Hi, I'd like our next product to be a ceiling fan for bedrooms and living rooms of about 20 m². People who buy our lamps keep asking for one that looks like furniture and not like an appliance. They'll sleep under it, so it has to be quiet, and I don't want screw heads showing from below. It needs several speeds and a winter reverse, worked from a phone or the 433 MHz handset we already sell, with no extra box on the wall or ceiling. Plan on 20,000 a year at a factory cost of about 90 euros, so that it can sell for 350.

The limits: at most 1.5 m across, 7 kg, and 35 W at top speed from 230 V, 50 Hz. Our lowest rooms are 2.9 m high, so nothing may hang lower than 600 mm under a flat ceiling. Some ceilings slope by up to 15 degrees. The blades need 200 mm of air to the ceiling even there, on the side where it comes down closest. It goes up with screws into a joist, or on a standard fan box with screws 89 mm apart. One electrician on a ladder fits it and needs both hands free for the wiring. The suspension must carry four times the fan's weight on top of its own, and if any one joint in it lets go, the motor and blades must not come down. It's for dry rooms only.

We're an ordinary lighting and appliance firm. Between our own halls and suppliers nearby we can get woodwork, casting, machining, sheet metal, welding, tube bending, plastics, coating, coil winding and electronics, and the catalogues cover the rest.

---

**What the ceiling decides**

A motor mounted flush to the ceiling is the cheapest layout, but it fails first. The motor housing's top is 120 mm above the blades' top, so flush mounting leaves 120 mm of air where 200 is asked, and less on a slope. The fan has to hang on a rod.

On a 15 degree slope the ceiling comes down toward one blade tip. With the pivot 56 mm below the ceiling, the blades' top 389 mm below the pivot and a 660 mm blade radius, the nearest gap is 56 + 389 cos 15° - 660 sin 15° = 261 mm. A rod 70 mm shorter would leave 193. A 276 mm rod puts the fan's lowest point 497 mm under a flat ceiling, inside the 600.

The suspension is sized for 5.9 kg, or 58 N, plus four times that: about 290 N. It also holds the motor's reaction torque, limited to 1 N m.

**Blades that look like furniture**

Moulded blades would be cheapest, and flat boards on metal arms the usual answer. The first look like an appliance. The second add three visible brackets and their screws. I carve each blade from one 34 mm board and let its root form a 120 degree wedge, so that the three roots close into a hub and need no arms.

The three blades come to about 3.9 litres of wood. Cedar at 0.38 kg/l makes 1.5 kg. Oak at 0.70 would add 1.25 kg and take the fan past 7 kg.

The board also limits the pitch. A blade about 165 mm wide at 8.3 degrees rises 24 mm from edge to edge, and with about 11 mm of thickness that uses up the 34. More pitch needs a thicker board or a narrower blade.

The sweep is 1,320 mm. At equal speed, torque grows with about the fifth power of the sweep, so 1,480 mm would ask 1.8 times as much of the motor.

**A slow, flat motor**

An induction motor for a fan like this typically takes 60 W or more, which rules it out. A geared motor would be small but would hum at night. I use a brushless motor whose outside turns and carries the blades directly. At 220 rpm and 0.77 N m it delivers 0.77 x 23 = 17.7 W, and the whole fan is rated at 28 W.

Torque goes with stack length and the square of the diameter. A 130.6 mm stator needs only a 14 mm stack, while half that diameter would need 56 mm. The wide stator also allows twelve ferrite magnets, where a small motor would need neodymium; the cost target settles that. The air gap is 0.85 mm.

The shaft stands still. Its 8 mm bore takes the three motor leads and the safety rope up to the rod, and its lower end carries a fixed cap under the blades. A 6202 bearing above carries the rotor's weight, a 6201 below steadies it, and a wave spring takes out the end play that would rattle.

**Hanging it with both hands free**

A hook and shackle would allow the slope but not hold the torque. I put a ball of 23 mm radius on the rod and an open, C-shaped seat in the ceiling bracket. The electrician brings the rod in sideways, drops the ball into the seat and lets go. A tab on the bracket stands in a groove of the ball and stops it turning. The rod can lean 24.5 degrees before it nears the trim ring's opening.

The rod is 21.3 x 2 steel tube. At the ball pin's holes about 87 mm² remain, so 290 N gives 3.3 MPa. The 6 mm cross pin at its foot sees 290 / (2 x 28.3) = 5 MPa in double shear. A cast yoke joins rod and shaft. It screws down hard on a steel spacer, which fixes its height, and a lock screw holds it.

All of these are single joints, so a slack 2 mm steel rope runs from a stop behind the shaft's collar, through shaft and rod, to its own screw in the joist. It bypasses every joint above the shaft.

On a fan box with no wood beside it, that screw would find nothing to hold. There the rope's eye goes under the washer of one of the box's two screws, which it reaches with about 10 mm more slack. The fitter hangs the motor first, then takes that screw out and drives it back through the eye before the blades go on. The other screw, already drawn tight, holds the bracket meanwhile. If that screw lets go, the other still holds the bracket. It sits 44.5 mm from the fan's axis and 13.5 mm from the foot's outer edge, so it pulls with 58 N x 58 mm / 13.5 mm = 250 N, or 28 MPa in a 4 mm screw. The foot bends with 58 N x 44.5 mm = 2.6 N m, about 90 MPa even if only 25 mm of its width bears it. The arm is weaker, as the driver's slot leaves 15 mm of its width. There 58 N x 35.3 mm = 2.05 N m makes about 115 MPa, and the pull from beside the strip brings it to 130. A screw that lets go suddenly can double this, past the sheet's yield, so the arm may bend. A 4 mm strip instead of 2.66 would bring the doubled 260 MPa down to about 125. It isn't in the model yet, and the bracket is to be tested on one screw. The rope doesn't bypass the box's own hold in the ceiling, so the instructions must ask for a box rated for fans. Whether that is enough is a question for the buyer; if not, the rope needs an anchor outside the box.

**Bolting to wood that moves**

An M6 screw at 2.5 N m pulls with about 2.5 / (0.2 x 0.006) = 2,100 N. Under a 30 mm washer that is 3.2 MPa, about what cedar bears across the grain, and the joint would loosen as the wood dried. So each screw tightens on a steel bushing 25 mm long. A spring washer round the bushing presses the wide washer on the wood with an estimated 440 N, or 0.7 MPa, and follows its movement. The bushing also fixes how far the screw reaches: 10 mm into the cover, 4.25 mm short of the coils.

**Covers without visible screws**

The canopy hangs on two started screws by keyholes, and a trim ring twists on to hide them. A loose cover on the rod hides the yoke's screws and lifts for access. The bottom cap twists onto a carrier on the standing shaft and hides the blade screws. The three rotor screws enter from above.

The driver sits in a flat case in the bracket, above the ball, so no extra box is needed. The canopy's 151 mm diameter takes the case, 66 x 122 mm, and the rope's screw beside the bracket. An isolated supply keeps the leads in the rod and the motor at 24 V.

**Making 20,000 a year**

- Canopy, trim ring, yoke cover, housing and cap are drawn from one gauge of steel, 0.61 mm, then brushed and nickel-plated. They need rounded corners and holes pierced after drawing. The cap's rim is rolled in before plating, since nickel would crack.
- Bracket and cap carrier are stamped and zinc-plated. Collars give the bracket's threads enough length.
- Both motor covers and the yoke are die-cast aluminium, with draft and even walls. Bearing pockets and ring seats are turned.
- Laminations come from a progressive die, in 0.5 mm electrical steel.
- Ball, slot insulators and driver case are injection-moulded, with walls that draw straight out of the tool.
- Rod and spacer are sawn from stock tube, the rotor ring is turned from it, and the shaft is turned and ground.
- Blades are routed on both faces, sanded, painted, weighed and packed in matched threes.
- Bearings, magnets, fasteners, connectors, rope fittings and foam pads are bought.

**Order of assembly**

The stack is pressed on the shaft, insulated and wound, and leads and rope are pulled through. The upper cover goes on with its bearing. The cup of lower cover, ring and magnets is closed over the stator in a guided press, because the magnets pull sideways. Spacer, yoke and housing follow.

On site, canopy, trim ring and yoke cover are threaded on the rod. The motor plug must go through the rod before the ball pin is fitted, as it can't pass the pin. Then the motor is pinned to the rod, the ball hung, the rope screwed up, the driver snapped in and wired, and the canopy closed. Blades and cap come last.

**Check against the brief**

- Across: met, 1,320 mm of 1,500.
- Mass: met, 5.9 kg of 7.
- Power: met by estimate, 28 W of 35. Top speed takes 24.4 W from the supply, which would have to be under 70% efficient to miss.
- Lowest point: met, 497 mm of 600 under a flat ceiling.
- Air above the blades: met, 445 mm when flat and 261 mm at the worst tip on a 15 degree slope, against 200.
- Slope: met, 24.5 degrees of lean for 15.
- Joist or 89 mm fan box: met, by slots in the bracket's feet. The rope has its own screw in a joist, and shares one of the box's screws where there is no wood beside the box.
- Four times the weight: not yet shown. Rod and pins are far inside their strength. The bracket's seat has estimated local peaks of 150 to 190 MPa, about the sheet's yield, so it needs the thicker strip too, and the whole suspension, with its ceiling screws, is to be load-tested.
- One failed joint: covered by the rope and, where it shares a box's screw, by the other screw, though the bracket's arm may then bend. The box's own hold isn't covered and stays open. The catch is estimated at 1 kN on a joist. On a box the drop is about 43 mm instead of 31, which makes it 1 kN x √(43 / 31) = 1.2 kN, against the rope's 2.6 kN. What the joist screw and the rope's swaged ends hold is still to be worked out. Both catches, and the bracket on one screw, are to be tested.
- Hands free for wiring, no extra box, and no screws seen from below: met.
- Speeds, reverse and remote control: left to the driver board's circuit, which isn't shown here, and to be tested.
- Quiet: to be tested.
- Cost: not costed. Parts and work must be priced against the 90 euros before release. Ferrite magnets, one sheet gauge for five covers and a motor without position sensors serve it; carved blades spend some of it.

Three other weak spots remain. Air flow is estimated at only 120 to 140 m³/min, because of the shallow pitch. That moves the 58 m³ of a 20 m² room 2.9 m high about twice a minute. The buyer must say whether it will do; if not, the blades need a thicker board and more pitch. A loose blade can turn about 0.7 degrees in its holes, some 7 mm at the tip, so the fitter must set the three seams even before tightening. The thin slot insulators may warp, and the first mouldings need measuring.

design.py (build123d, millimetres) builds the pieces and their assembly, and ends with product, the parts list, where each made piece names the folder of its shop programs. Part 1 of 2:

FILE: design.py
"""Ceiling fan: three carved blades on a brushless outer-rotor motor, hung from a ball on a downrod."""
from math import asin, cos, degrees, radians, sin, tan

from build123d import *


# Drawn covers
SKIN, BURR = 0.61, 0.1  # a trimmed rim that bears on something is short by its burr
CAP_D, CAP_H, CAP_EDGE = 175, 15, 2.5
LIP_D, LIP_EDGE, CAP_GAP_W, CAP_TWIST = 162, 1.3, 22, 20  # the cap's rim is rolled in, with four gaps for the carrier's lugs
HOUSING_D, HOUSING_H, HOUSING_EDGE, HOUSING_TOP = 115, 74.5, 3, 172
YOKE_COVER_D, YOKE_COVER_H, YOKE_COVER_EDGE = 74, 41, 13
CANOPY_Z, CANOPY_D, CANOPY_H = 425, 151, 70
CEILING_GAP = 2  # takes up an uneven ceiling, lets the driver's heat out and the radio in
STEP_D, STEP_H, CANOPY_EDGE, RECESS_D, RECESS_H = 143, 11, 5, 80, 2.5
TRIM_D, TRIM_H, TRIM_EDGE, TRIM_HOLE = 73, 5, 2.5, 41
HOOK_NECK, HOOK_ARM, HOOK_H, HOOK_PLAY, TWIST = 5, 5, 3.5, 0.7, 9  # bayonet hooks
NIB_AT, NIB_W, NIB_H, NIB_HOLE = 5.7, 2, 0.4, 2.5  # a nib under each hook drops into a hole of the canopy
FOAM_D, FOAM_R, CAP_FOAM_D, CAP_FOAM_R = 10, 28, 14, 72
HOUSING_HOLE, HOUSING_SCREW_R, CANOPY_HOLE = 41, 26.5, 44
CANOPY_SCREW_R, CANOPY_SCREW_ANGLES, KEYHOLE_D, CANOPY_TWIST = 30, (45, 225), 9.5, 18
CARRIER_T, CARRIER_D, WINDOW_D, WINDOW_R, CARRIER_WASHER_T = 1.21, 161, 50, 48, 2
CARRIER_LUG_W, CARRIER_LUG_R, PIP_R, PIP_D, PIP_H, PIP_HOLE = 20, 86, 83.4, 1.5, 0.5, 3
CLEAR = {3: 3.4, 4: 4.5, 5: 5.5, 6: 6.6}

# Blades
SWEEP, BLADE_Z, ROOT_T, BLADE_TURN = 1320, 18, 34, 2
HUB_R, ROOT_SKEW, SEAM = 102, 6, 1  # the edges, which are eased when the blade is sanded, are drawn sharp
OUTLINE = [(100, -60), (150, -44), (210, -45), (290, -57), (380, -62), (480, -57), (570, -44), (630, -28), (654, -11), (SWEEP / 2, 8),
           (649, 34), (610, 63), (540, 91), (460, 105), (380, 103), (300, 88), (220, 62), (160, 53), (100, 62)]
# Stations along the blade: x, height of the underside at mid-chord, pitch, thickness
STATIONS = [(70, -12, 3, 52), (120, -4, 7.5, 34), (170, 4, 11.5, 21), (220, 9, 11, 15), (270, 11.7, 9.6, 13.2), (320, 13.2, 8.7, 12.6), (370, 14.1, 8.3, 12.3),
            (420, 14.5, 8.3, 12), (470, 14.8, 8.3, 11.8), (520, 15.3, 8.3, 11.6), (570, 16.4, 8.2, 11.4), (620, 18.3, 7.7, 11.2), (670, 21, 7, 11)]
MID_CHORD, HALF_CHORD, UNDER_CAMBER_R, TOP_CAMBER_R = 20, 125, 3000, 1200
BLADE_SCREW_R, BLADE_SCREW_SPREAD, BLADE_HOLE, SINK_D, CENTRE_HOLE = 50, 30, 8.4, 32, 24
BUSHING_D, BUSHING_BORE, BUSHING_L = 8, 6.2, 25  # each screw is tightened on one, so that it can't crush the wood or reach the coils
BLADE_WASHER_D, BLADE_WASHER_T, SPRING_WASHER_H = 30, 2, 3  # both washers slide on the bushing; the spring washer's height as fitted

# Rotor
RING_D, RING_BORE, RING_H = 151.5, 146.4, 34
FLANGE_D, FLANGE_H, FLANGE_EDGE, FLANGE_Z = 157, 18, 2, 77
COVER_SCREW_R = 69
FLOOR, RIM_H, BOSS_H, ROOF, COVER_TAP = 3, 4, 12, 2.5, 12
RING_GRIP, SPIGOT_H, PILOT_PLAY, LEAD_IN = 0.05, 11, 0.4, 1  # both covers are a light press fit on the ring, which keeps the bearings in line
LOWER_HUB_D, LOWER_HUB_H, UPPER_HUB_D, UPPER_HUB_H, HUB_HOLE = 39, 14.5, 42, 33, 25
POLES, MAGNET_T, MAGNET_H, MAGNET_ARC, GLUE = 12, 7, 18, 21, 0.05
STOP_L, STOP_W, STOP_H, STOP_PLAY = 2, 2.5, 3, 0.15  # cast stops on each side of a magnet
UPPER_BEARING, LOWER_BEARING = (15, 21.4, 35, 11), (12, 18.4, 32, 10)  # 6202 C3 and 6201: bore, inner ring, outside, width
JOURNAL_GRIP, POCKET_GRIP, POCKET_PLAY = 0.01, 0.02, 0.03  # the upper pocket stays tight when warm; the lower bearing slides
WAVE_GAP, STOCK, GATE_FLAT, ROOT_R = 2, 0.5, 0.7, 0.6

# Stator and shaft
STATOR_D, STATOR_TOP, LAMINATION_T, LAMINATIONS = 130.6, 85.5, 0.5, 28
TEETH, TOOTH_W, TOOTH_ROOT, TOOTH_NECK, SLOT_MOUTH = 18, 5, 43, 61.5, 3
CORE_HOLE_D, CORE_HOLE_R, CORE_SEAT, KNURL_GRIP = 16, 25, 17, 0.1
LINER, LINER_PLAY, COIL_T, COIL_FROM, COIL_TO = 1.25, 0.15, 4, 45.5, 59
SHAFT_FROM, SHAFT_TO, COLLAR_D, COLLAR_TOP, SHAFT_BORE, LEAD_HOLE, LEAD_Z = 3, 164, 19.05, 96, 8, 5, 90
LAMP_THREAD, RELIEF_D, RELIEF_W = 10, 8.4, 2  # M10 x 1, for the carrier's nut
YOKE_THREAD, YOKE_THREAD_L, NECK_D, NECK_W = 14, 30, 11.8, 9  # M14 x 1.5, above a neck for the lock screw
SPACER_D, SPACER_WALL, SPACER_L = 19.05, 1.9, 30  # the yoke is tightened on it, against the upper bearing

# Downrod and yoke
ROD_D, ROD_WALL, ROD_L, ROD_Z = 21.3, 2, 276, 175
YOKE_D, YOKE_T, YOKE_HUB_D, SOCKET_D, SOCKET_H, SOCKET_BORE = 64, 3, 21, 29, 32, 22
CROSS_PIN_D, CROSS_PIN_L, CLIP_AT, CROSS_PIN_Z = 6, 35, 31.8, 185  # ISO 2341
SET_SCREW_L, SET_SCREW_Z, SET_SCREW_ANGLES, LOCK_SCREW_Z, LOCK_ANGLE = 12, 197, (225, 315), 142, 0
ROPE_D, ROPE_HOLE, ROPE_Z, ROPE_ANGLE, ROPE_SCREW_X = 2, 2.5, 89, 180, 64.5  # its screw is in line with the bracket's, in the same joist
SOCKET_PAD_W, SOCKET_PAD_R, HUB_PAD_W, HUB_PAD_R = 11, 18.5, 9, 13.5

# Hanger
BALL_R, BALL_TOP, BALL_FOOT, BALL_WALL = 23, 7.5, 19.4, 2.6
GROOVE_W, GROOVE_FLOOR, HEAD_GROOVE_W, HEAD_FLOOR = 10.8, 14, 6.4, 17
BALL_PIN_D, BALL_PIN_L, BALL_PIN_DROP, BALL_SCREW_RISE, TILT = 8, 35, 6, 3.5, 24.5
BRACKET_T, BRACKET_W, BEND_R, ARM_X, FOOT_X, CEILING_SCREW_X = 2.66, 66, 2, 34, 58, 46
SEAT_D, SEAT_MOUTH, SEAT_CONE, SEAT_OPENING = 38.8, 41, 60, 23
FOOT_SLOT, PILOT_D, PILOT_AT, COLLAR_H = 8.5, 6, (49, 20), 1.6  # the slots take the 89 mm centres of a fan box
TAB_W, TAB_TIP, TAB_NOSE, TAB_GAP, RAIL_W, RAIL_END = 10, 17.5, 2.5, 2.8, 2.8, 18
TERMINAL_Y, TERMINAL_Z, TERMINAL_H, TERMINAL_T, TERMINAL_PITCH = -19, 452, 16, 13, 8
EARTH_Y, TIE_Y, TIE_Z, TIE_HOLE = -20, -27, 439, 4
MAINS, MOTOR = 180, 0  # which arm carries the terminal block, and which the motor's plug
PLUG_W, PLUG_T, PLUG_TOP, PLUG_L, PLUG_TIE_Y, PLUG_TIE_Z = 12.9, 6.9, 458, 24.5, -17.5, 449

# Driver
CASE_Z, CASE_W, CASE_L, CASE_R, CASE_WALL, TRAY_H, CASE_H = 458.5, 66, 122, 6, 1.6, 8.2, 24  # 10 mm stay free above it for the house cable
BOARD_W, BOARD_L, BOARD_T, BOARD_RISE = 62, 118, 1.6, 4.1
EAR_L, EAR_T, EAR_OUT, FINGER_W, BARB = 46, 2.2, 6, 2, 1
SUPPLY_AT, SUPPLY_SIZE = (-10, 22.5), (34, 58)  # the potted 24 V supply
MAINS_PADS, MOTOR_PADS, AERIAL_PAD = [(23, 51), (16, 51)], [(24, -12), (24, -16.6), (24, -21.2)], (26, -39)

# Worked out
CARRIER_TOP = CAP_H - SKIN
MOTOR_Z = BLADE_Z + ROOT_T
SINK_H = ROOT_T + BLADE_WASHER_T + SPRING_WASHER_H - BUSHING_L
RING_Z = MOTOR_Z + RIM_H
LOWER_BEARING_Z = MOTOR_Z + FLOOR + WAVE_GAP
RING_SEAT_H, POCKET_H = RING_Z + RING_H - FLANGE_Z, COLLAR_TOP + UPPER_BEARING[3] - FLANGE_Z
STACK = LAMINATIONS * LAMINATION_T
STATOR_MID = STATOR_TOP - STACK / 2
LEDGE_H = STATOR_MID - MAGNET_H / 2 - MOTOR_Z
SPACER_Z = COLLAR_TOP + UPPER_BEARING[3]
YOKE_Z, CEILING = HOUSING_TOP - SKIN, CANOPY_Z + CANOPY_H + CEILING_GAP
YOKE_HUB_H = YOKE_Z - SPACER_Z - SPACER_L
BRACKET_Z = CANOPY_Z + RECESS_H + SKIN
BRACKET_H = CEILING - BRACKET_Z
BALL_RISE = BRACKET_T + (BALL_R - SEAT_MOUTH / 2 * cos(radians(SEAT_CONE / 2))) / sin(radians(SEAT_CONE / 2))
BALL_Z = BRACKET_Z + BALL_RISE
BEND_K = 0.38
BEND_LENGTH = radians(90) * (BEND_R + BEND_K * BRACKET_T)
TAB_ROOT = BALL_RISE - BRACKET_T / 2 - BEND_R
TAB_LENGTH = BEND_LENGTH + ARM_X - BEND_R - TAB_TIP
RAIL_Z = CASE_Z + TRAY_H - EAR_T - BRACKET_Z + RAIL_W / 2
BLOCK_HOLES = [TERMINAL_Y + side * TERMINAL_PITCH / 2 for side in (-1, 1)]
ARM_HOLES = [*[(MAINS, y, TERMINAL_Z, CLEAR[3]) for y in BLOCK_HOLES], (MAINS, TIE_Y, TIE_Z, TIE_HOLE), (MOTOR, PLUG_TIE_Y, PLUG_TIE_Z, TIE_HOLE)]
THIRDS = (0, 120, 240)
LOW = (Align.CENTER, Align.CENTER, Align.MIN)


def polar(r, angle):
    return r * cos(radians(angle)), r * sin(radians(angle))


def lean(height, draft):
    """How far a face with that draft moves over its height."""
    return height * tan(radians(draft))


def section(*points):
    """Half the section of a round piece, from corners (r, z) or (r, z, radius)."""
    with BuildSketch() as sketch:
        Polygon(*[p[:2] for p in points], align=None)
        for r, z, radius in (p for p in points if len(p) == 3):
            fillet(sketch.vertices().sort_by_distance((r, z, 0))[0], radius)
    return Plane.XZ * sketch.face()


def skin(*points):
    """Half the section of a drawn cup, from the corners (r, z, radius) of its outer face, middle first."""
    with BuildSketch() as sketch:
        with BuildLine():
            FilletPolyline(*[p[:2] for p in points], radius=[p[2] for p in points[1:-1]])
            offset(amount=SKIN, side=Side.LEFT)
        make_face()
    return Plane.XZ * sketch.face()


def cup(d, height, edge):
    return [(0, 0), (d / 2, 0, edge), (d / 2, height)]


def blend(builder, low, high):
    """Rounds the roots of the ribs or bosses just added, between two heights."""
    fillet(builder.edges(Select.NEW).filter_by_position(Axis.Z, low, high), ROOT_R)


def radial(angle, r, z):
    """A plane that faces outward from the axis."""
    return Plane(origin=(*polar(r, angle), z), x_dir=(0, 0, 1), z_dir=(*polar(1, angle), 0))


# ---- Blades

BLADE_HOLES = [polar(BLADE_SCREW_R, ROOT_SKEW + side * BLADE_SCREW_SPREAD) for side in (-1, 1)]


def blade_plan():
    """The outline: a 120 degree wedge, whose corners run smoothly into the next blades."""
    apex = Vector(polar(SEAM / 2 / sin(radians(60)), ROOT_SKEW))
    lead, trail = (apex + polar(HUB_R, ROOT_SKEW + side * 60) for side in (-1, 1))
    with BuildSketch() as plan:
        with BuildLine():
            Spline(lead, *OUTLINE, trail, tangents=[polar(1, ROOT_SKEW + 30), polar(1, ROOT_SKEW + 150)], tangent_scalars=(1, 1))
            Polyline(trail, apex, lead)
        make_face()
        Circle(CENTRE_HOLE / 2, mode=Mode.SUBTRACT)
    return plan.face()


def scoop(top):
    """What is carved from the board's top or underside: cambered arcs, pitched less toward the tip."""
    camber, away = (TOP_CAMBER_R, 3 * ROOT_T) if top else (UNDER_CAMBER_R, -2 * ROOT_T)
    with BuildPart() as part:
        for x, z, pitch, thickness in STATIONS:
            arc = [(MID_CHORD + y, z + top * thickness - lean(y, pitch) - y * y / (2 * camber)) for y in (-HALF_CHORD, 0, HALF_CHORD)]
            with BuildSketch(Plane.YZ.offset(x)):
                with BuildLine():
                    ThreePointArc(*arc)
                    Polyline(arc[2], (arc[2][0], away), (arc[0][0], away), arc[0])
                make_face()
        loft()
    return part.part


def make_blade():
    """Finished blades are weighed at root and tip, and packed in threes whose moments match within 0.5 g m (2 g at the centre of mass)."""
    with BuildPart() as blade:
        extrude(blade_plan(), ROOT_T, dir=(0, 0, 1))
        add(scoop(top=True), mode=Mode.SUBTRACT)
        add(scoop(top=False), mode=Mode.SUBTRACT)
        with Locations(*[Location(hole, (180, 0, 0)) for hole in BLADE_HOLES]):
            CounterBoreHole(BLADE_HOLE / 2, SINK_D / 2, SINK_H, ROOT_T)
    return blade.part


# ---- Drawn covers: each stands on its closed end

CAP = [(0, 0), (CAP_D / 2, 0, CAP_EDGE), (CAP_D / 2, CAP_H, LIP_EDGE), (LIP_D / 2, CAP_H)]
HOUSING = cup(HOUSING_D, HOUSING_H, HOUSING_EDGE)
YOKE_COVER = cup(YOKE_COVER_D, YOKE_COVER_H - BURR, YOKE_COVER_EDGE)
TRIM = cup(TRIM_D, TRIM_H + HOOK_H, TRIM_EDGE)
CANOPY = [(0, RECESS_H), (RECESS_D / 2 - 1.5, RECESS_H, 1.5), (RECESS_D / 2 + 1, 0, 2), (STEP_D / 2, 0, CANOPY_EDGE),
          (STEP_D / 2, STEP_H, 1.3), (CANOPY_D / 2, STEP_H, 2), (CANOPY_D / 2, CANOPY_H)]
HOUSING_SCREWS = [polar(HOUSING_SCREW_R, a) for a in THIRDS]
CANOPY_SCREWS = [polar(CANOPY_SCREW_R, a) for a in CANOPY_SCREW_ANGLES]
KEYHOLES = [polar(CANOPY_SCREW_R, a + CANOPY_TWIST) for a in CANOPY_SCREW_ANGLES]
HOOK_R, HOOK_ANGLES = (TRIM_D - SKIN) / 2, (90, 270)
NIB_HOLES = [polar(HOOK_R, a - degrees(asin(NIB_AT / HOOK_R))) for a in HOOK_ANGLES]
ROD_HOLE = 22
ENTRY_W, ENTRY_FROM, ENTRY_TO = 1.6, -4.1, 22  # slots for the hooks: width and degrees


def make_cap():
    """It is pushed up over the carrier's lugs and twisted until their pips drop into the holes in its lip."""
    with BuildPart() as cap:
        revolve(skin(*CAP), Axis.Z)
        with BuildSketch(Plane.XY.offset(CAP_H)):
            with PolarLocations(CAP_D / 2, 4):
                Rectangle(CAP_GAP_W, CAP_GAP_W)
            Circle(CAP_D / 2 - LIP_EDGE, mode=Mode.INTERSECT)
            with PolarLocations(PIP_R, 4, CAP_TWIST):
                Circle(PIP_HOLE / 2)
        extrude(amount=-LIP_EDGE, mode=Mode.SUBTRACT)
    return cap.part


def make_housing():
    with BuildPart() as housing:
        revolve(skin(*HOUSING), Axis.Z)
        Hole(HOUSING_HOLE / 2)
        with Locations(*HOUSING_SCREWS):
            Hole(CLEAR[4] / 2)
    return housing.part


def make_yoke_cover():
    with BuildPart() as cover:
        revolve(skin(*YOKE_COVER), Axis.Z)
        Hole(ROD_HOLE / 2)
    return cover.part


def canopy_slots():
    """Curved slots, as corners: two that the trim ring's hooks pass, and the tails of the two keyholes."""
    slots = [(HOOK_R, ENTRY_W, a + ENTRY_FROM, ENTRY_TO - ENTRY_FROM) for a in HOOK_ANGLES]
    slots += [(CANOPY_SCREW_R, CLEAR[4], a + ENTRY_FROM, CANOPY_TWIST - ENTRY_FROM) for a in CANOPY_SCREW_ANGLES]
    return [[polar(r + side * width / 2, start + arc * k / 8) for side in (1, -1) for k in range(9)[::side]] for r, width, start, arc in slots]


def make_canopy():
    """Its keyholes twist onto two started screws, which hold it while they are tightened."""
    with BuildPart() as canopy:
        revolve(skin(*CANOPY), Axis.Z)
        Hole(CANOPY_HOLE / 2)
        with Locations(*KEYHOLES):
            Hole(KEYHOLE_D / 2)
        with Locations(*NIB_HOLES):
            Hole(NIB_HOLE / 2)
        with BuildSketch():
            for corners in canopy_slots():
                Polygon(*corners, align=None)
        extrude(amount=STEP_H, mode=Mode.SUBTRACT)
    return canopy.part


def make_trim_ring():
    """Two T-shaped hooks stand on its rim. A twist takes them over the canopy's floor, and foam pads hold their nibs in its holes."""
    neck, tip, rim, under = HOOK_NECK / 2, HOOK_NECK / 2 + HOOK_ARM, TRIM_H - HOOK_PLAY, TRIM_H + SKIN + BURR / 2
    with BuildPart() as ring:
        revolve(skin(*TRIM), Axis.Z)
        with BuildSketch(Plane.XZ):
            Polygon((0, 0), (TRIM_D, 0), (TRIM_D, rim), (neck, rim), (neck, under), (NIB_AT - NIB_W / 2, under), (NIB_AT - NIB_H, under - NIB_H),
                    (NIB_AT + NIB_H, under - NIB_H), (tip, under + 0.6), (tip, TRIM_H + HOOK_H), (0, TRIM_H + HOOK_H), align=None)
            mirror(about=Plane.YZ)
        extrude(amount=TRIM_D, both=True, mode=Mode.INTERSECT)
        Hole(TRIM_HOLE / 2)
    return ring.part


def carrier_outline():
    with BuildSketch() as outline:
        with PolarLocations(CARRIER_LUG_R, 4):
            Rectangle(CARRIER_LUG_W, CARRIER_LUG_W)
        Circle(CARRIER_LUG_R, mode=Mode.INTERSECT)
        Circle(CARRIER_D / 2)
        fillet(outline.vertices(), 1)
    return outline.face()


def make_cap_carrier():
    """The cap's lip lies on its four lugs, each with an embossed pip."""
    with BuildPart() as carrier:
        with BuildSketch():
            add(carrier_outline())
            Circle(LAMP_THREAD / 2 + 0.1, mode=Mode.SUBTRACT)
            with PolarLocations(WINDOW_R, 4, 45):
                Circle(WINDOW_D / 2, mode=Mode.SUBTRACT)
        extrude(amount=CARRIER_T)
        for z, mode in ((CARRIER_T, Mode.ADD), (0, Mode.SUBTRACT)):
            with Locations((0, 0, z)), PolarLocations(PIP_R, 4):
                Cone(PIP_D / 2 + PIP_H, PIP_D / 2, PIP_H, align=LOW, mode=mode)
    return carrier.part


# ---- Rotor

COVER_SCREWS = [polar(COVER_SCREW_R, a) for a in THIRDS]
BLADE_SCREW_ANGLES = [a + side * BLADE_SCREW_SPREAD for a in THIRDS for side in (-1, 1)]
BLADE_SCREWS = [polar(BLADE_SCREW_R, a) for a in BLADE_SCREW_ANGLES]
SPIGOT_R, LOWER_POCKET_R = (RING_BORE + RING_GRIP) / 2, (LOWER_BEARING[2] + POCKET_PLAY) / 2
RING_SEAT_R, UPPER_POCKET_R = (RING_D - RING_GRIP) / 2, (UPPER_BEARING[2] - POCKET_GRIP) / 2
PILOT_R, LEAD_R = (RING_BORE - PILOT_PLAY) / 2, lean(LEAD_IN, 20)
STOP_R = PILOT_R - 0.3 - STOP_L / 2
STOP_ANGLE = MAGNET_ARC / 2 + degrees((STOP_PLAY + STOP_W / 2) / STOP_R)

def lower_cover_casting():
    """The magnets stand on its spigot between stops, so that the cover screws find the gaps."""
    rim, spigot, hub, pocket, hole = RING_D / 2 + STOCK, SPIGOT_R + STOCK, LOWER_HUB_D / 2, LOWER_POCKET_R - STOCK, HUB_HOLE / 2
    with BuildPart() as casting:
        revolve(section((hole, -STOCK), (rim, -STOCK), (rim - 0.2, RIM_H + STOCK), (spigot + 0.2, RIM_H + STOCK, 1), (spigot - 0.2, LEDGE_H), (spigot - 3.3, LEDGE_H),
                        (spigot - 4, FLOOR, 1.5), (hub + 0.4, FLOOR, 1.5), (hub, LOWER_HUB_H), (pocket, LOWER_HUB_H), (pocket - 0.5, FLOOR + STOCK, 1), (hole + 0.2, FLOOR + STOCK)), Axis.Z)
        with BuildSketch(Plane.XY.offset(1)), PolarLocations((hub + spigot - 3) / 2, 6, BLADE_SCREW_SPREAD):
            Rectangle(spigot - hub, 3)
        extrude(amount=BOSS_H / 2, taper=2)
        blend(casting, 1, BOSS_H)
        for places, d, height in ((BLADE_SCREWS, 12, BOSS_H), (COVER_SCREWS, 8.4, LEDGE_H)):
            with Locations(*places):
                Cone(d / 2 + lean(height, 1), d / 2 - lean(height, 1), height, align=LOW)
            blend(casting, 1, height - 0.5)
        with BuildSketch(Plane.XY.offset(LEDGE_H)):
            for side in (-1, 1):
                with PolarLocations(STOP_R, POLES, 180 / POLES + side * STOP_ANGLE):
                    Rectangle(STOP_L, STOP_W)
        extrude(amount=STOP_H, taper=3)
        with Locations(*[(x, y, -STOCK) for x, y in BLADE_SCREWS]):
            Cone(1.8, 2.3, BOSS_H + STOCK, align=LOW, mode=Mode.SUBTRACT)
    return casting.part

def make_lower_cover():
    """Its rim and the blades' seat are turned first; spigot and pocket are turned true to them."""
    top = LEDGE_H + STOP_H
    with BuildPart() as cover:
        add(lower_cover_casting())
        revolve(section((HUB_HOLE / 4, 0), (RING_D / 2, 0), (RING_D / 2, RIM_H), (SPIGOT_R, RIM_H), (SPIGOT_R, SPIGOT_H), (PILOT_R, SPIGOT_H + LEAD_IN), (PILOT_R, top),
                        (LOWER_POCKET_R + LEAD_R, top), (LOWER_POCKET_R + LEAD_R, LOWER_HUB_H), (LOWER_POCKET_R, LOWER_HUB_H - LEAD_IN), (LOWER_POCKET_R, FLOOR),
                        (HUB_HOLE / 4, FLOOR)), Axis.Z, mode=Mode.INTERSECT)
        with Locations(*BLADE_SCREWS):
            Hole(6 / 2, LOWER_HUB_H)
        with Locations(*[(x, y, LEDGE_H) for x, y in COVER_SCREWS]):
            CounterBoreHole(3.3 / 2, 4 / 2, COVER_TAP, top)
    return cover.part


def upper_cover_casting():
    out, seat, hub, pocket, hole = FLANGE_D / 2 + STOCK, RING_SEAT_R - STOCK, UPPER_HUB_D / 2, UPPER_POCKET_R - STOCK, HUB_HOLE / 2
    under = FLANGE_H - ROOF
    with BuildPart() as casting:
        revolve(section((seat, 0), (out + 0.3, 0), (out, FLANGE_H + STOCK, FLANGE_EDGE), (hub + 0.8, FLANGE_H + STOCK, 1), (hub + 0.4, UPPER_HUB_H, 1.5), (hole, UPPER_HUB_H),
                        (hole + 0.2, POCKET_H - STOCK), (pocket - 0.5, POCKET_H - STOCK, 1), (pocket, under), (RING_BORE / 2 - 0.2, under, 1.5),
                        (RING_BORE / 2, RING_SEAT_H - STOCK), (seat - 0.4, RING_SEAT_H - STOCK, 1)), Axis.Z)
        with Locations(*[(x, y, RING_SEAT_H + 0.3) for x, y in COVER_SCREWS]):  # bosses carry the screws' pull to the ring
            Cone(5.3, 5.6, under - RING_SEAT_H, align=LOW)
    return casting.part


def make_upper_cover():
    hub, mouth = UPPER_HUB_D / 2, FLANGE_H - ROOF
    with BuildPart() as cover:
        add(upper_cover_casting())
        revolve(section((RING_SEAT_R + LEAD_R, 0), (FLANGE_D / 2, 0), (FLANGE_D / 2, FLANGE_H, FLANGE_EDGE), (hub, FLANGE_H, 0.4), (hub, UPPER_HUB_H), (0, UPPER_HUB_H),
                        (0, POCKET_H), (UPPER_POCKET_R, POCKET_H), (UPPER_POCKET_R, mouth + LEAD_IN), (UPPER_POCKET_R + LEAD_R, mouth), (UPPER_POCKET_R + LEAD_R, RING_SEAT_H),
                        (RING_SEAT_R, RING_SEAT_H), (RING_SEAT_R, LEAD_IN)), Axis.Z, mode=Mode.INTERSECT)
        with Locations(*COVER_SCREWS):
            Hole(CLEAR[4] / 2)
    return cover.part


def tube(outside, bore, length):
    with BuildPart() as part:
        Cylinder(outside / 2, length, align=LOW)
        Hole(bore / 2)
    return part.part


def make_rotor_ring():
    return tube(RING_D, RING_BORE, RING_H)


def make_magnet():
    """0.85 from the teeth. Its arc is one slot pitch and the fringe, which keeps cogging to about 0.1 N m."""
    outer = RING_BORE / 2 - GLUE
    with BuildPart() as magnet:
        revolve(section((outer - MAGNET_T, 0), (outer, 0), (outer, MAGNET_H), (outer - MAGNET_T, MAGNET_H)), Axis.Z, MAGNET_ARC)
    return magnet.part


# ---- Stator

HALF_PITCH = 180 / TEETH


def slot_corners():
    """One slot about the x axis, between two parallel teeth with flat-backed tips: root, neck and mouth, and their mirror images."""
    mouth = (TOOTH_NECK * sin(radians(HALF_PITCH)) - SLOT_MOUTH / 2) / cos(radians(HALF_PITCH))
    half = [Vector(p).rotate(Axis.Z, -HALF_PITCH) for p in ((TOOTH_ROOT, TOOTH_W / 2), (TOOTH_NECK, TOOTH_W / 2), (TOOTH_NECK, mouth))]
    half = [(p.X, p.Y) for p in half] + [(STATOR_D / 2 + 0.5, -SLOT_MOUTH / 2)]
    return half + [(x, -y) for x, y in half[::-1]]


def make_lamination():
    with BuildPart() as lamination:
        with BuildSketch():
            Circle(STATOR_D / 2)
            Circle((CORE_SEAT - KNURL_GRIP) / 2, mode=Mode.SUBTRACT)
            with PolarLocations(CORE_HOLE_R, 6):
                Circle(CORE_HOLE_D / 2, mode=Mode.SUBTRACT)
            with PolarLocations(0, TEETH, HALF_PITCH):
                Polygon(*slot_corners(), align=None, mode=Mode.SUBTRACT)
        extrude(amount=LAMINATION_T)
    return lamination.part


INSULATOR_BORE, INSULATOR_D, FENCE_H, FENCE_GAP, LINER_DEPTH = 78, 126, COIL_T, 2.6, STACK / 2 - 0.2  # the fences, as high as the coils, also stiffen the plate


def slot_room(inset):
    corners = slot_corners()
    with BuildSketch() as room:
        Polygon(*corners[:2], *corners[-2:], align=None)
        offset(amount=-inset, kind=Kind.INTERSECTION)
    return room.face()


def make_insulator():
    """A plate on the stack's end, a liner down each slot, and fences for the coils, whose ends are wound taut through the inner fence's gaps."""
    liner = extrude(slot_room(LINER_PLAY), LINER_DEPTH, dir=(0, 0, -1), taper=0.6)
    window = extrude(Pos(0, 0, -LINER_DEPTH) * slot_room(LINER - 0.05), LINER_DEPTH + LINER, dir=(0, 0, 1), taper=0.6)
    mouth = extrude(Pos(TOOTH_NECK, 0, -LINER_DEPTH) * Rectangle(8, SLOT_MOUTH + 0.6), LINER_DEPTH + LINER, taper=0.6)
    with BuildPart() as insulator:
        add(tube(INSULATOR_D, INSULATOR_BORE, LINER))
        with PolarLocations(0, TEETH, HALF_PITCH):
            add(liner)
            add(window, mode=Mode.SUBTRACT)
            add(mouth, mode=Mode.SUBTRACT)
        with BuildSketch(Plane.XY.offset(LINER)):
            Circle(TOOTH_ROOT)
            Circle(TOOTH_ROOT - 1.2, mode=Mode.SUBTRACT)
            with PolarLocations(TOOTH_ROOT, TEETH, HALF_PITCH):
                Rectangle(4, FENCE_GAP, mode=Mode.SUBTRACT)
            with PolarLocations(TOOTH_NECK - 0.6, TEETH):
                Rectangle(1.1, TOOTH_W + 2 * COIL_T + 1)
        extrude(amount=FENCE_H, taper=0.6)
    return insulator.part


def make_coil():
    """100 turns of 0.63 wire. At 220 rpm a phase makes 6.5 V; 0.95 A gives 0.77 N m for blades, bearings and iron, from 21 V and 23 W."""
    w, h = TOOTH_W + 2 * LINER + 0.1, STACK + 2 * LINER
    with BuildPart() as coil:
        with BuildSketch(Plane.YZ.offset(COIL_FROM)):
            RectangleRounded(w + 2 * COIL_T, h + 2 * COIL_T, COIL_T)
            Rectangle(w, h, mode=Mode.SUBTRACT)
        extrude(amount=COIL_TO - COIL_FROM)
    return coil.part


# The shaft's steps from below: diameter, and the height at which it ends
SHAFT_STEPS = [(LAMP_THREAD, CARRIER_TOP + CARRIER_WASHER_T), (LOWER_BEARING[0] - 0.2, LOWER_BEARING_Z - 1), (LOWER_BEARING[0] + JOURNAL_GRIP, LOWER_BEARING_Z + LOWER_BEARING[3]),
               (CORE_SEAT - 0.6, STATOR_TOP - STACK - 1), (CORE_SEAT, STATOR_TOP), (COLLAR_D - 0.45, COLLAR_TOP),
               (UPPER_BEARING[0] + JOURNAL_GRIP, SPACER_Z + 2), (YOKE_THREAD, SHAFT_TO)]
SEAT_LEADS, SEAT_TAPER = [(2, 1), (4, 3), (6, 7)], 15  # each press seat, the step from which a taper leads onto it, and its angle
NECK_Z = SPACER_Z + SPACER_L - 1
RELIEFS = [(RELIEF_D, CARRIER_TOP, RELIEF_W), (LOWER_BEARING[0] - 0.5, SHAFT_STEPS[2][1] - RELIEF_W, RELIEF_W), (UPPER_BEARING[0] - 0.5, COLLAR_TOP, RELIEF_W), (NECK_D, NECK_Z, NECK_W)]
BORE_END, CHAMFER = LEAD_Z - LEAD_HOLE / 2 - 0.5, 1


def shaft_corners():
    """The outline from below, as (diameter, height): two corners a step."""
    starts = [SHAFT_FROM] + [z for d, z in SHAFT_STEPS]
    corners = [[d, z] for (d, end), start in zip(SHAFT_STEPS, starts) for z in (start, end)]
    for seat, step in SEAT_LEADS:
        corners[2 * step + (step < seat)][1] += (step - seat) * (SHAFT_STEPS[seat][0] - SHAFT_STEPS[step][0]) / 2 / lean(1, SEAT_TAPER)
    return corners


def make_shaft():
    """It stands still. The stack sits on a knurl; the leads and the safety rope go up its bore from two holes in the collar."""
    with BuildPart() as shaft:
        revolve(section((0, SHAFT_FROM), *[(d / 2, z) for d, z in shaft_corners()], (0, SHAFT_TO)), Axis.Z)
        ends = shaft.edges().filter_by(GeomType.CIRCLE).sort_by(Axis.Z)
        chamfer([ends[0], ends[-1]], CHAMFER)
        for d, z, width in RELIEFS:
            with Locations((0, 0, z)):
                add(tube(COLLAR_D, d, width), mode=Mode.SUBTRACT)
        revolve(section((0, BORE_END - lean(SHAFT_BORE / 2, 31)), (SHAFT_BORE / 2, BORE_END), (SHAFT_BORE / 2, SHAFT_TO), (0, SHAFT_TO)), Axis.Z, mode=Mode.SUBTRACT)
        for angle, z, d in ((0, LEAD_Z, LEAD_HOLE), (ROPE_ANGLE, ROPE_Z, ROPE_HOLE)):
            with Locations(radial(angle, 0, z)):
                Cylinder(d / 2, COLLAR_D, align=LOW, mode=Mode.SUBTRACT)
    return shaft.part


def make_spacer():
    return tube(SPACER_D, SPACER_D - 2 * SPACER_WALL, SPACER_L)


# ---- Suspension

YOKE_CORE, YOKE_BOSS_H = YOKE_THREAD - 1.5, 8
SOCKET_FLOOR = ROD_Z - YOKE_Z


def yoke_casting():
    """z = 0 is the flange's top, which carries the housing. The hub is tightened on the spacer to 20 N m, which sets the housing 2.5 above the rotor."""
    hub, socket = YOKE_HUB_D / 2, SOCKET_D / 2
    with BuildPart() as casting:
        revolve(section((YOKE_CORE / 2 - 0.3, -YOKE_HUB_H), (hub - 0.3, -YOKE_HUB_H), (hub + 0.2, -YOKE_T, 1.5), (YOKE_D / 2 - 0.2, -YOKE_T), (YOKE_D / 2, 0),
                        (socket, 0, 1), (socket - lean(SOCKET_H, 1), SOCKET_H), (SOCKET_BORE / 2 - 0.3, SOCKET_H), (SOCKET_BORE / 2 - 1.1, 0, 2),
                        (YOKE_CORE / 2 - 1, -YOKE_T)), Axis.Z)
        with BuildSketch(Plane.XY.offset(-1)), PolarLocations(SOCKET_PAD_R - 3.5, 2, SET_SCREW_ANGLES[0], 180):
            RectangleRounded(8, SOCKET_PAD_W, 1.5)
        extrude(amount=SOCKET_H + 1, taper=1)
        blend(casting, -0.5, SOCKET_H - 1)
        with BuildSketch(Plane.XY.offset(-1)), PolarLocations(HUB_PAD_R - 3.5, 1, LOCK_ANGLE):
            RectangleRounded(8, HUB_PAD_W, 1.5)
        extrude(amount=1 - YOKE_HUB_H, taper=1)
        blend(casting, 1 - YOKE_HUB_H, 0.1 - YOKE_T)
        with Locations(*[(x, y, -YOKE_BOSS_H) for x, y in HOUSING_SCREWS]):
            Cone(4, 4.3, YOKE_BOSS_H - 1, align=LOW)
        blend(casting, -YOKE_BOSS_H, 0)
        split(bisect_by=Plane.YZ.offset(GATE_FLAT - YOKE_D / 2).rotated((0, -1, 0)))
    return casting.part


def make_yoke():
    with BuildPart() as yoke:
        add(yoke_casting())
        cone = SOCKET_FLOOR - lean((SOCKET_BORE - YOKE_CORE) / 2, 31)
        revolve(section((0, -YOKE_HUB_H), (YOKE_THREAD / 2, -YOKE_HUB_H), (YOKE_THREAD / 2, YOKE_THREAD_L - YOKE_HUB_H), (YOKE_CORE / 2, YOKE_THREAD_L - YOKE_HUB_H),
                        (YOKE_CORE / 2, cone), (SOCKET_BORE / 2, SOCKET_FLOOR), (SOCKET_BORE / 2, SOCKET_H), (0, SOCKET_H)), Axis.Z, mode=Mode.SUBTRACT)
        with Locations(*HOUSING_SCREWS):
            Hole(4 / 2, SOCKET_H)
        with Locations(radial(0, 0, CROSS_PIN_Z - YOKE_Z)):
            Hole(CLEAR[CROSS_PIN_D] / 2, YOKE_D)
        with Locations(radial(LOCK_ANGLE, 0, LOCK_SCREW_Z - YOKE_Z), *[radial(a, 0, SET_SCREW_Z - YOKE_Z) for a in SET_SCREW_ANGLES]):
            Cylinder(5 / 2, YOKE_D, align=LOW, mode=Mode.SUBTRACT)
    return yoke.part


BALL_PIN_AT, ROD_SCREW_AT = BALL_Z - BALL_PIN_DROP - ROD_Z, BALL_Z + BALL_SCREW_RISE - ROD_Z
ROD_WALL_HOLES = [(0, 4), (90, 4.1)]  # angle and size, for the ball screw's tip and the earth rivet


def make_downrod():
    with BuildPart() as rod:
        add(tube(ROD_D, ROD_D - 2 * ROD_WALL, ROD_L))
        for angle, z, d in ((0, CROSS_PIN_Z - ROD_Z, CLEAR[CROSS_PIN_D]), (90, BALL_PIN_AT, BALL_PIN_D + 0.2)):
            with Locations(radial(angle, 0, z)):
                Hole(d / 2)
        for angle, d in ROD_WALL_HOLES:
            with Locations(radial(angle, 0, ROD_SCREW_AT)):
                Cylinder(d / 2, ROD_D, align=LOW, mode=Mode.SUBTRACT)
    return rod.part


BALL_BORE_R = ROD_D / 2 + 0.25
GROOVES = [(180, GROOVE_W, GROOVE_FLOOR), (0, HEAD_GROOVE_W, HEAD_FLOOR)]


def ball_outside(r):
    """A half sphere that runs up into a drafted rim."""
    with BuildPart() as part:
        with BuildSketch(Plane.XZ):
            with BuildLine():
                CenterArc((0, 0), r, -90, 89)
                Polyline(polar(r, -1), (r + lean(BALL_TOP, 1), BALL_TOP), (0, BALL_TOP), (0, -r))
            make_face()
        revolve(axis=Axis.Z)
    return part.part


def ball_blank():
    """The ball's outside with two grooves: one for the bracket's tab, one for the screw's head."""
    with BuildPart() as blank:
        add(ball_outside(BALL_R))
        split(bisect_by=Plane.XY.offset(-BALL_FOOT))
        with BuildSketch(Plane.XY.offset(-BALL_FOOT)):
            for angle, width, floor in GROOVES:
                with PolarLocations(floor + 7.8, 1, angle):
                    Rectangle(16, width + 0.5)
        extrude(amount=BALL_FOOT + BALL_TOP, taper=0.6, mode=Mode.SUBTRACT)
    return blank.part


def ball_moulding():
    with BuildPart() as pockets:
        add(ball_outside(BALL_R - BALL_WALL))
        with Locations((0, 0, -BALL_R)):
            Cone(BALL_BORE_R + BALL_WALL + 0.5, BALL_BORE_R + BALL_WALL, BALL_R + BALL_TOP, align=LOW, mode=Mode.SUBTRACT)
        with BuildSketch(Plane.XY.offset(-BALL_R)):
            for angle, width, floor in GROOVES:
                with PolarLocations(BALL_R - 2, 1, angle):
                    Rectangle(2 * BALL_R - 8, width + 2 * BALL_WALL + 0.4)
        extrude(amount=BALL_R + BALL_TOP, taper=0.8, mode=Mode.SUBTRACT)
    saddle = BALL_PIN_D / 2 + 0.05
    with BuildPart() as slot:
        with BuildSketch(Plane.XY.offset(BALL_TOP)):
            Rectangle(BALL_PIN_D + 0.7, BALL_PIN_L + 1.5)
        extrude(amount=-(BALL_TOP + BALL_PIN_DROP + BALL_PIN_D), taper=1)
        with BuildSketch(Plane.XZ):
            with Locations((0, 0.05 - BALL_PIN_DROP)):
                Circle(saddle)
                Polygon(polar(saddle, -2), (saddle + 0.7, 20), (-saddle - 0.7, 20), polar(saddle, 182), align=None)
        extrude(amount=BALL_R, both=True, mode=Mode.INTERSECT)
    with BuildPart() as ball:
        add(ball_blank())
        add(pockets.part, mode=Mode.SUBTRACT)
        add(slot.part, mode=Mode.SUBTRACT)
        with BuildSketch(Plane.XY.offset(BALL_TOP)), Locations((5.8, 12)):  # room for the earth lug, which lies sideways
            Rectangle(11.6, 8)
        extrude(amount=BALL_SCREW_RISE - BALL_TOP - 4.4, taper=1, mode=Mode.SUBTRACT)
        with Locations((0, 0, -BALL_FOOT)):
            Cone(BALL_BORE_R, BALL_BORE_R + 0.26, BALL_FOOT + BALL_TOP, align=LOW, mode=Mode.SUBTRACT)
    return ball.part


def make_hanger_ball():
    with BuildPart() as ball:
        add(ball_moulding())
        with Locations(radial(0, 0, BALL_SCREW_RISE)):
            Cylinder(3 / 2, BALL_R, align=LOW, mode=Mode.SUBTRACT)
    return ball.part


def bent(*points):
    """The section of a strip, from the corners of its middle line."""
    with BuildSketch() as strip:
        with BuildLine():
            FilletPolyline(*points, radius=BEND_R + BRACKET_T / 2)
            offset(amount=BRACKET_T / 2, side=Side.RIGHT, closed=False)
            offset(amount=BRACKET_T, side=Side.LEFT)
        make_face()
    return Plane.XZ * strip.face()

def make_bracket():
    """A hat of strip: a C-shaped seat, two arms with slots for the driver's ears, two feet, and a pointed tab for the ball's groove."""
    t, arm = BRACKET_T, ARM_X + BRACKET_T / 2
    with BuildPart() as bracket:
        extrude(bent((-FOOT_X, BRACKET_H - t / 2), (-arm, BRACKET_H - t / 2), (-arm, t / 2), (arm, t / 2), (arm, BRACKET_H - t / 2), (FOOT_X, BRACKET_H - t / 2)), BRACKET_W / 2, both=True)
        corners = bracket.edges().filter_by(Axis.Z).group_by(Axis.X)
        fillet(corners[0] + corners[-1], 5)
        with Locations((0, 0, t)):
            CounterSinkHole(SEAT_D / 2, SEAT_MOUTH / 2, t, SEAT_CONE)
        with Locations((0, -BRACKET_W / 2)):
            Box(SEAT_OPENING, BRACKET_W, t, align=LOW, mode=Mode.SUBTRACT)
        with Locations(*[Pos(x, y, t) for x, y in CANOPY_SCREWS], Pos(-ARM_X, EARTH_Y, TERMINAL_Z - BRACKET_Z) * Rot(0, 90, 0)):
            Cylinder((4 + t) / 2, COLLAR_H, align=LOW)
            Hole(4 / 2, t + 1)
        with BuildSketch(Plane.XY.offset(BRACKET_H - t)), GridLocations(2 * CEILING_SCREW_X, 0, 2, 1):
            SlotOverall(FOOT_SLOT, CLEAR[5])
        extrude(amount=t, mode=Mode.SUBTRACT)
        with Locations(PILOT_AT, (-PILOT_AT[0], PILOT_AT[1])):
            Hole(PILOT_D / 2)
        with BuildSketch(Plane.YZ), Locations((RAIL_END - BRACKET_W / 2, RAIL_Z)):
            SlotOverall(BRACKET_W, RAIL_W)
        extrude(amount=FOOT_X, both=True, mode=Mode.SUBTRACT)
        with BuildSketch(Plane.YZ):
            with Locations((0, TAB_ROOT - t / 2)):
                Rectangle(TAB_W + 2 * TAB_GAP, t / 2 + TAB_LENGTH + TAB_GAP, align=LOW[1:])
        extrude(amount=-FOOT_X, mode=Mode.SUBTRACT)
        extrude(bent((-arm, TAB_ROOT - t), (-arm, BALL_RISE), (-TAB_TIP, BALL_RISE)), TAB_W / 2, both=True)
        chamfer(bracket.edges(Select.LAST).filter_by(Axis.Z).group_by(Axis.X)[-1], TAB_NOSE)
        for angle, y, z, d in ARM_HOLES:
            with Locations(Rot(0, 0, angle) * Pos(arm, y, z - BRACKET_Z) * Rot(0, 90, 0)):
                Hole(d / 2, t)
    return bracket.part


# ---- Driver

WIRE_HOLE, LID_PLAY = 3, 0.25
LIP_H = TRAY_H - BOARD_RISE - BOARD_T - LID_PLAY
VENT_W, VENT_SILL, VENT_XS = 2, 4, range(-24, 25, 6)
TOP_VENTS = [(x, y) for x in VENT_XS for y in (-41, -20)] + [(x, y) for x in VENT_XS[-3:] for y in (1, 22)]


def case_block(inset, z, height, edge=ROOT_R):
    """The case's plan less inset, drafted 1 degree away from z, and rounded at its far end."""
    with BuildPart() as block:
        with BuildSketch(Plane.XY.offset(z)):
            RectangleRounded(CASE_W - 2 * inset, CASE_L - 2 * inset, CASE_R - inset)
        extrude(amount=height, taper=1)
        fillet(block.faces().sort_by_distance((0, 0, z + height))[0].edges(), edge)
    return block.part

def make_driver_tray():
    """The board lies on six pads. Two ears slide into the bracket, and a finger on each snaps behind the arm."""
    out, front, catch = CASE_W / 2 + EAR_OUT, RAIL_END - RAIL_W / 2, BRACKET_W / 2 + 0.2
    finger = out - FINGER_W
    with BuildPart() as tray:
        add(case_block(-0.1, TRAY_H, -TRAY_H))
        with BuildSketch(Plane.XY.offset(TRAY_H)):
            Polygon((0, front - EAR_L), (out, front - EAR_L), (out, catch + 4), (finger + 0.4, catch + 4), (finger - BARB, catch + 1), (finger - BARB, catch + 0.3),
                    (finger, catch), (finger, front), (0, front), align=None)
            mirror(about=Plane.YZ)
        extrude(amount=-EAR_T)
        add(case_block(CASE_WALL, TRAY_H, CASE_WALL - TRAY_H), mode=Mode.SUBTRACT)
        with BuildSketch(Plane.XY.offset(CASE_WALL)), GridLocations(BOARD_W - 2, BOARD_L / 2 - 12, 2, 3):
            Rectangle(4, 1.2)
        extrude(amount=BOARD_RISE - CASE_WALL)
        with Locations(*MAINS_PADS, *MOTOR_PADS, AERIAL_PAD):
            Hole(WIRE_HOLE / 2)
    return tray.part


def make_driver_lid():
    """Its lip keeps the board down; its flange is welded to the tray's rim by ultrasound.
    Air enters by slots in both ends and leaves by the top, where the supply stands out through a window."""
    height, outside = CASE_H - TRAY_H, CASE_WALL + LID_PLAY
    with BuildPart() as lid:
        add(case_block(outside, 0, height, CASE_WALL + ROOT_R))
        add(case_block(outside, 0, -LIP_H))
        add(case_block(0.05, 0, CASE_WALL))
        add(case_block(outside + CASE_WALL - 0.1, -LIP_H, LIP_H + height - CASE_WALL), mode=Mode.SUBTRACT)
        with BuildSketch(Plane.XY.offset(height)):
            with Locations(*TOP_VENTS):
                SlotOverall(18, VENT_W, rotation=90)
            with Locations(SUPPLY_AT):
                Rectangle(SUPPLY_SIZE[0] + 1, SUPPLY_SIZE[1] + 1)
        extrude(amount=-CASE_WALL - ROOT_R, mode=Mode.SUBTRACT)
        with BuildSketch(Plane.XY.offset(height)), Locations(*[(x, end * (CASE_L / 2 - outside)) for x in VENT_XS[1:-1] for end in (-1, 1)]):
            Rectangle(VENT_W + 0.4, 6)
        extrude(amount=VENT_SILL - height, taper=1, mode=Mode.SUBTRACT)
    return lid.part


def make_driver_board():
    with BuildPart() as board:
        with BuildSketch():
            RectangleRounded(BOARD_W, BOARD_L, CASE_R - 2)
        extrude(amount=BOARD_T)
        with Locations(*MAINS_PADS):
            Hole(1.55 / 2)
    return board.part


# ---- Bought parts

PAN_HEADS = {3: (5.6, 2.4), 4: (8, 3.1), 4.8: (9.1, 4), 6: (12, 4.6)}
LUG_L, LUG_T, STAR_T, WAVE_T, EYE_L, EYE_T = 11, 0.8, 0.5, 0.5, 12, 1.5


def make_screw(d, length, point=None):
    head, high = PAN_HEADS[d]
    tip = point or 0.12 * d
    with BuildPart() as screw:
        revolve(section((0, -length), (0.1 * d if point else d / 2 - tip, -length), (d / 2, tip - length), (d / 2, 0), (head / 2, 0), (head / 2, high, 0.55 * high), (0, high)), Axis.Z)
        with BuildSketch(Plane.XY.offset(high)), PolarLocations(0, 2, 0, 180):
            Rectangle(d, d / 5)
        extrude(amount=-high / 2, mode=Mode.SUBTRACT)
    return screw.part


def make_set_screw(d, length):
    with BuildPart() as screw:
        revolve(section((0, -length), (d / 2 - 0.6, -length), (d / 2, 0.6 - length), (d / 2, 0), (0, 0)), Axis.Z)
        with BuildSketch():
            RegularPolygon(d / 4, 6, major_radius=False)
        extrude(amount=-3, mode=Mode.SUBTRACT)
    return screw.part


def make_nut(d, flats, height):
    with BuildPart() as nut:
        with BuildSketch():
            RegularPolygon(flats / 2, 6, major_radius=False)
            Circle(d / 2, mode=Mode.SUBTRACT)
        extrude(amount=height)
    return nut.part


def make_bearing(bore, inner, outside, width):
    return tube(inner, bore, width), tube(outside, inner + 0.4, width)


def make_ball_pin():
    with BuildPart() as pin:
        Cylinder(BALL_PIN_D / 2, BALL_PIN_L, align=LOW)
        chamfer(pin.edges().filter_by(GeomType.CIRCLE), 0.6)
    return pin.part


def make_cross_pin():
    with BuildPart() as pin:
        revolve(section((0, -CROSS_PIN_L), (CROSS_PIN_D / 2 - 1, -CROSS_PIN_L), (CROSS_PIN_D / 2, 2 - CROSS_PIN_L), (CROSS_PIN_D / 2, 0), (5, 0), (5, 2), (0, 2)), Axis.Z)
        with Locations(radial(0, 0, -CLIP_AT)):
            Hole(1.6 / 2)
    return pin.part


def make_r_clip():
    """The straight leg lies along x; the bowed one springs over the pin."""
    wire = 1.5
    with BuildPart() as clip:
        with BuildLine():
            Line((-8, 0), (12, 0))
            RadiusArc((12, 0), (12, 6), -3)
            Spline((12, 6), (5, 2.8), (0, (CROSS_PIN_D + wire) / 2 - 0.2), (-4.5, 2.6), (-8, 4), tangents=[(-1, 0), (-1, 1)])
        with BuildSketch(Plane.YZ.offset(-8)):
            Circle(wire / 2)
        sweep()
    return clip.part


def make_eye(hole, outside, thickness, length, barrel, bore):
    """A ring terminal for a wire or rope; its barrel lies along -x."""
    with BuildPart() as eye:
        with BuildSketch():
            Circle(outside / 2)
            Rectangle(length - 3, 3, align=(Align.MAX, Align.CENTER))
            Circle(hole / 2, mode=Mode.SUBTRACT)
        extrude(amount=thickness)
        with Locations(Plane.YZ.offset(-length).location * Pos(0, barrel / 2 + 0.1)):
            add(tube(barrel, bore, 5))
    return eye.part


def make_grommet(hole, bore, length):
    """Drawn free: 0.4 larger than its hole."""
    with BuildPart() as grommet:
        revolve(section((bore / 2, -length), (hole / 2 + 0.2, -length), (hole / 2 + 0.2, 0), (hole / 2 + 1, 0), (hole / 2 + 1, 1), (bore / 2, 1)), Axis.Z)
    return grommet.part


def make_rivet(d, grip):
    head, high = 0.875 * d, 0.6 * d
    with BuildPart() as rivet:
        revolve(section((0, -grip - high), (head, -grip - high, high - 0.1), (head, -grip), (d / 2, -grip), (d / 2, 0), (head, 0), (head, high, high - 0.1), (0, high)), Axis.Z)
    return rivet.part


def make_cable_tie(width, length):
    """A loop round a bundle of that size; its head is on -x."""
    with BuildPart() as tie:
        with BuildSketch():
            RectangleRounded(width + 2, length + 2, 1.3)
            RectangleRounded(width, length, 0.3, mode=Mode.SUBTRACT)
        extrude(amount=1.25, both=True)
        with Locations((-width / 2 - 2, -2)):
            Box(4, 4, 4.5)
    return tie.part


def make_motor_connector():
    """Socket and plug, mated along z; one cut corner keys them. The latch isn't drawn."""
    with BuildPart() as plug:
        Box(4.4, 9.8, 14, align=LOW)
        chamfer(plug.edges().filter_by(Axis.Z)[0], 1.2)
    with BuildPart() as socket:
        with Locations((0, 0, PLUG_L - 17)):
            Box(PLUG_T, PLUG_W, 17, align=LOW)
        add(plug.part, mode=Mode.SUBTRACT)
    return socket.part, plug.part


def make_terminal_block():
    with BuildPart() as block:
        Box(TERMINAL_H, 3 * TERMINAL_PITCH, TERMINAL_T, align=LOW)
        with GridLocations(0, TERMINAL_PITCH, 1, 2):
            Hole(3.2 / 2)
        with Locations(*[Plane.YZ.location * Pos(k * TERMINAL_PITCH, TERMINAL_T / 2) for k in (-1, 0, 1)]):
            Hole(1.5)
    return block.part


if __name__ == "__main__":
    up = lambda z: Pos(0, 0, z)
    over = Rot(180, 0, 0)
    out = lambda angle, r, z: radial(angle, r, z).location
    rotor = Rot(0, 0, BLADE_TURN + ROOT_SKEW)
    blade, lamination, insulator, coil, magnet = make_blade(), make_lamination(), make_insulator(), make_coil(), make_magnet()
    (upper_inner, upper_outer), (lower_inner, lower_outer) = make_bearing(*UPPER_BEARING), make_bearing(*LOWER_BEARING)
    m3x8, m3x20, m4x6, m4x8, m4x10, m4x35, m6x35 = (make_screw(*size) for size in ((3, 8), (3, 20), (4, 6), (4, 8), (4, 10), (4, 35), (6, 35)))
    wood_screw, set_screw, nut3, nut5 = make_screw(4.8, 50, point=4), make_set_screw(5, SET_SCREW_L), make_nut(3, 5.5, 4), make_nut(5, 8, 2.5)
    washer5, washer8, washer10 = tube(10, 5.3, 1), tube(BLADE_WASHER_D, 8.4, BLADE_WASHER_T), tube(20, 10.5, CARRIER_WASHER_T)
    wave4, spring_washer, star_washer = tube(9, 4.3, WAVE_T), tube(14.8, 8.1, SPRING_WASHER_H), tube(8, 4.3, STAR_T)
    bushing, bushing_z = tube(BUSHING_D, BUSHING_BORE, BUSHING_L), MOTOR_Z - BUSHING_L
    carrier_z = CARRIER_TOP - CARRIER_T
    foam, cap_foam = (Cylinder(d / 2, gap - SKIN + 0.3, align=LOW) for d, gap in ((FOAM_D, TRIM_H), (CAP_FOAM_D, carrier_z)))
    lug, (socket, plug) = make_eye(4.3, 8, LUG_T, LUG_L, 3.4, 2.3), make_motor_connector()

    washer_z, flange_top, canopy_floor = BLADE_Z + SINK_H - BLADE_WASHER_T, FLANGE_Z + FLANGE_H, CANOPY_Z + RECESS_H
    trim_z, rod_top, foot, arm = canopy_floor - TRIM_H, ROD_Z + ROD_L, CEILING - BRACKET_T, ARM_X + BRACKET_T
    plug_at = (arm + PLUG_T / 2, (PLUG_W - BRACKET_W) / 2 + 0.1, PLUG_TOP - PLUG_L)
    web, web_r = 30, CORE_HOLE_R * cos(radians(30))  # the stack's web between two holes, to which the leads are tied
    pin_head = SOCKET_D / 2 - lean(CROSS_PIN_Z - 5 - YOKE_Z, 1)
    on_arm = lambda a, x, y: Rot(0, 0, a) * Pos(0, y, 0) * out(0, x, TERMINAL_Z)
    earth_points = [on_arm(MAINS, arm, -EARTH_Y), out(90, ROD_D / 2, ROD_Z + ROD_SCREW_AT) * Rot(0, 0, -90)]
    ceiling_points = [Pos(-CEILING_SCREW_X, 0, foot - 1), Pos(CEILING_SCREW_X, 0, foot - 1), Pos(ROPE_SCREW_X, 0, CEILING - EYE_T - 1)]
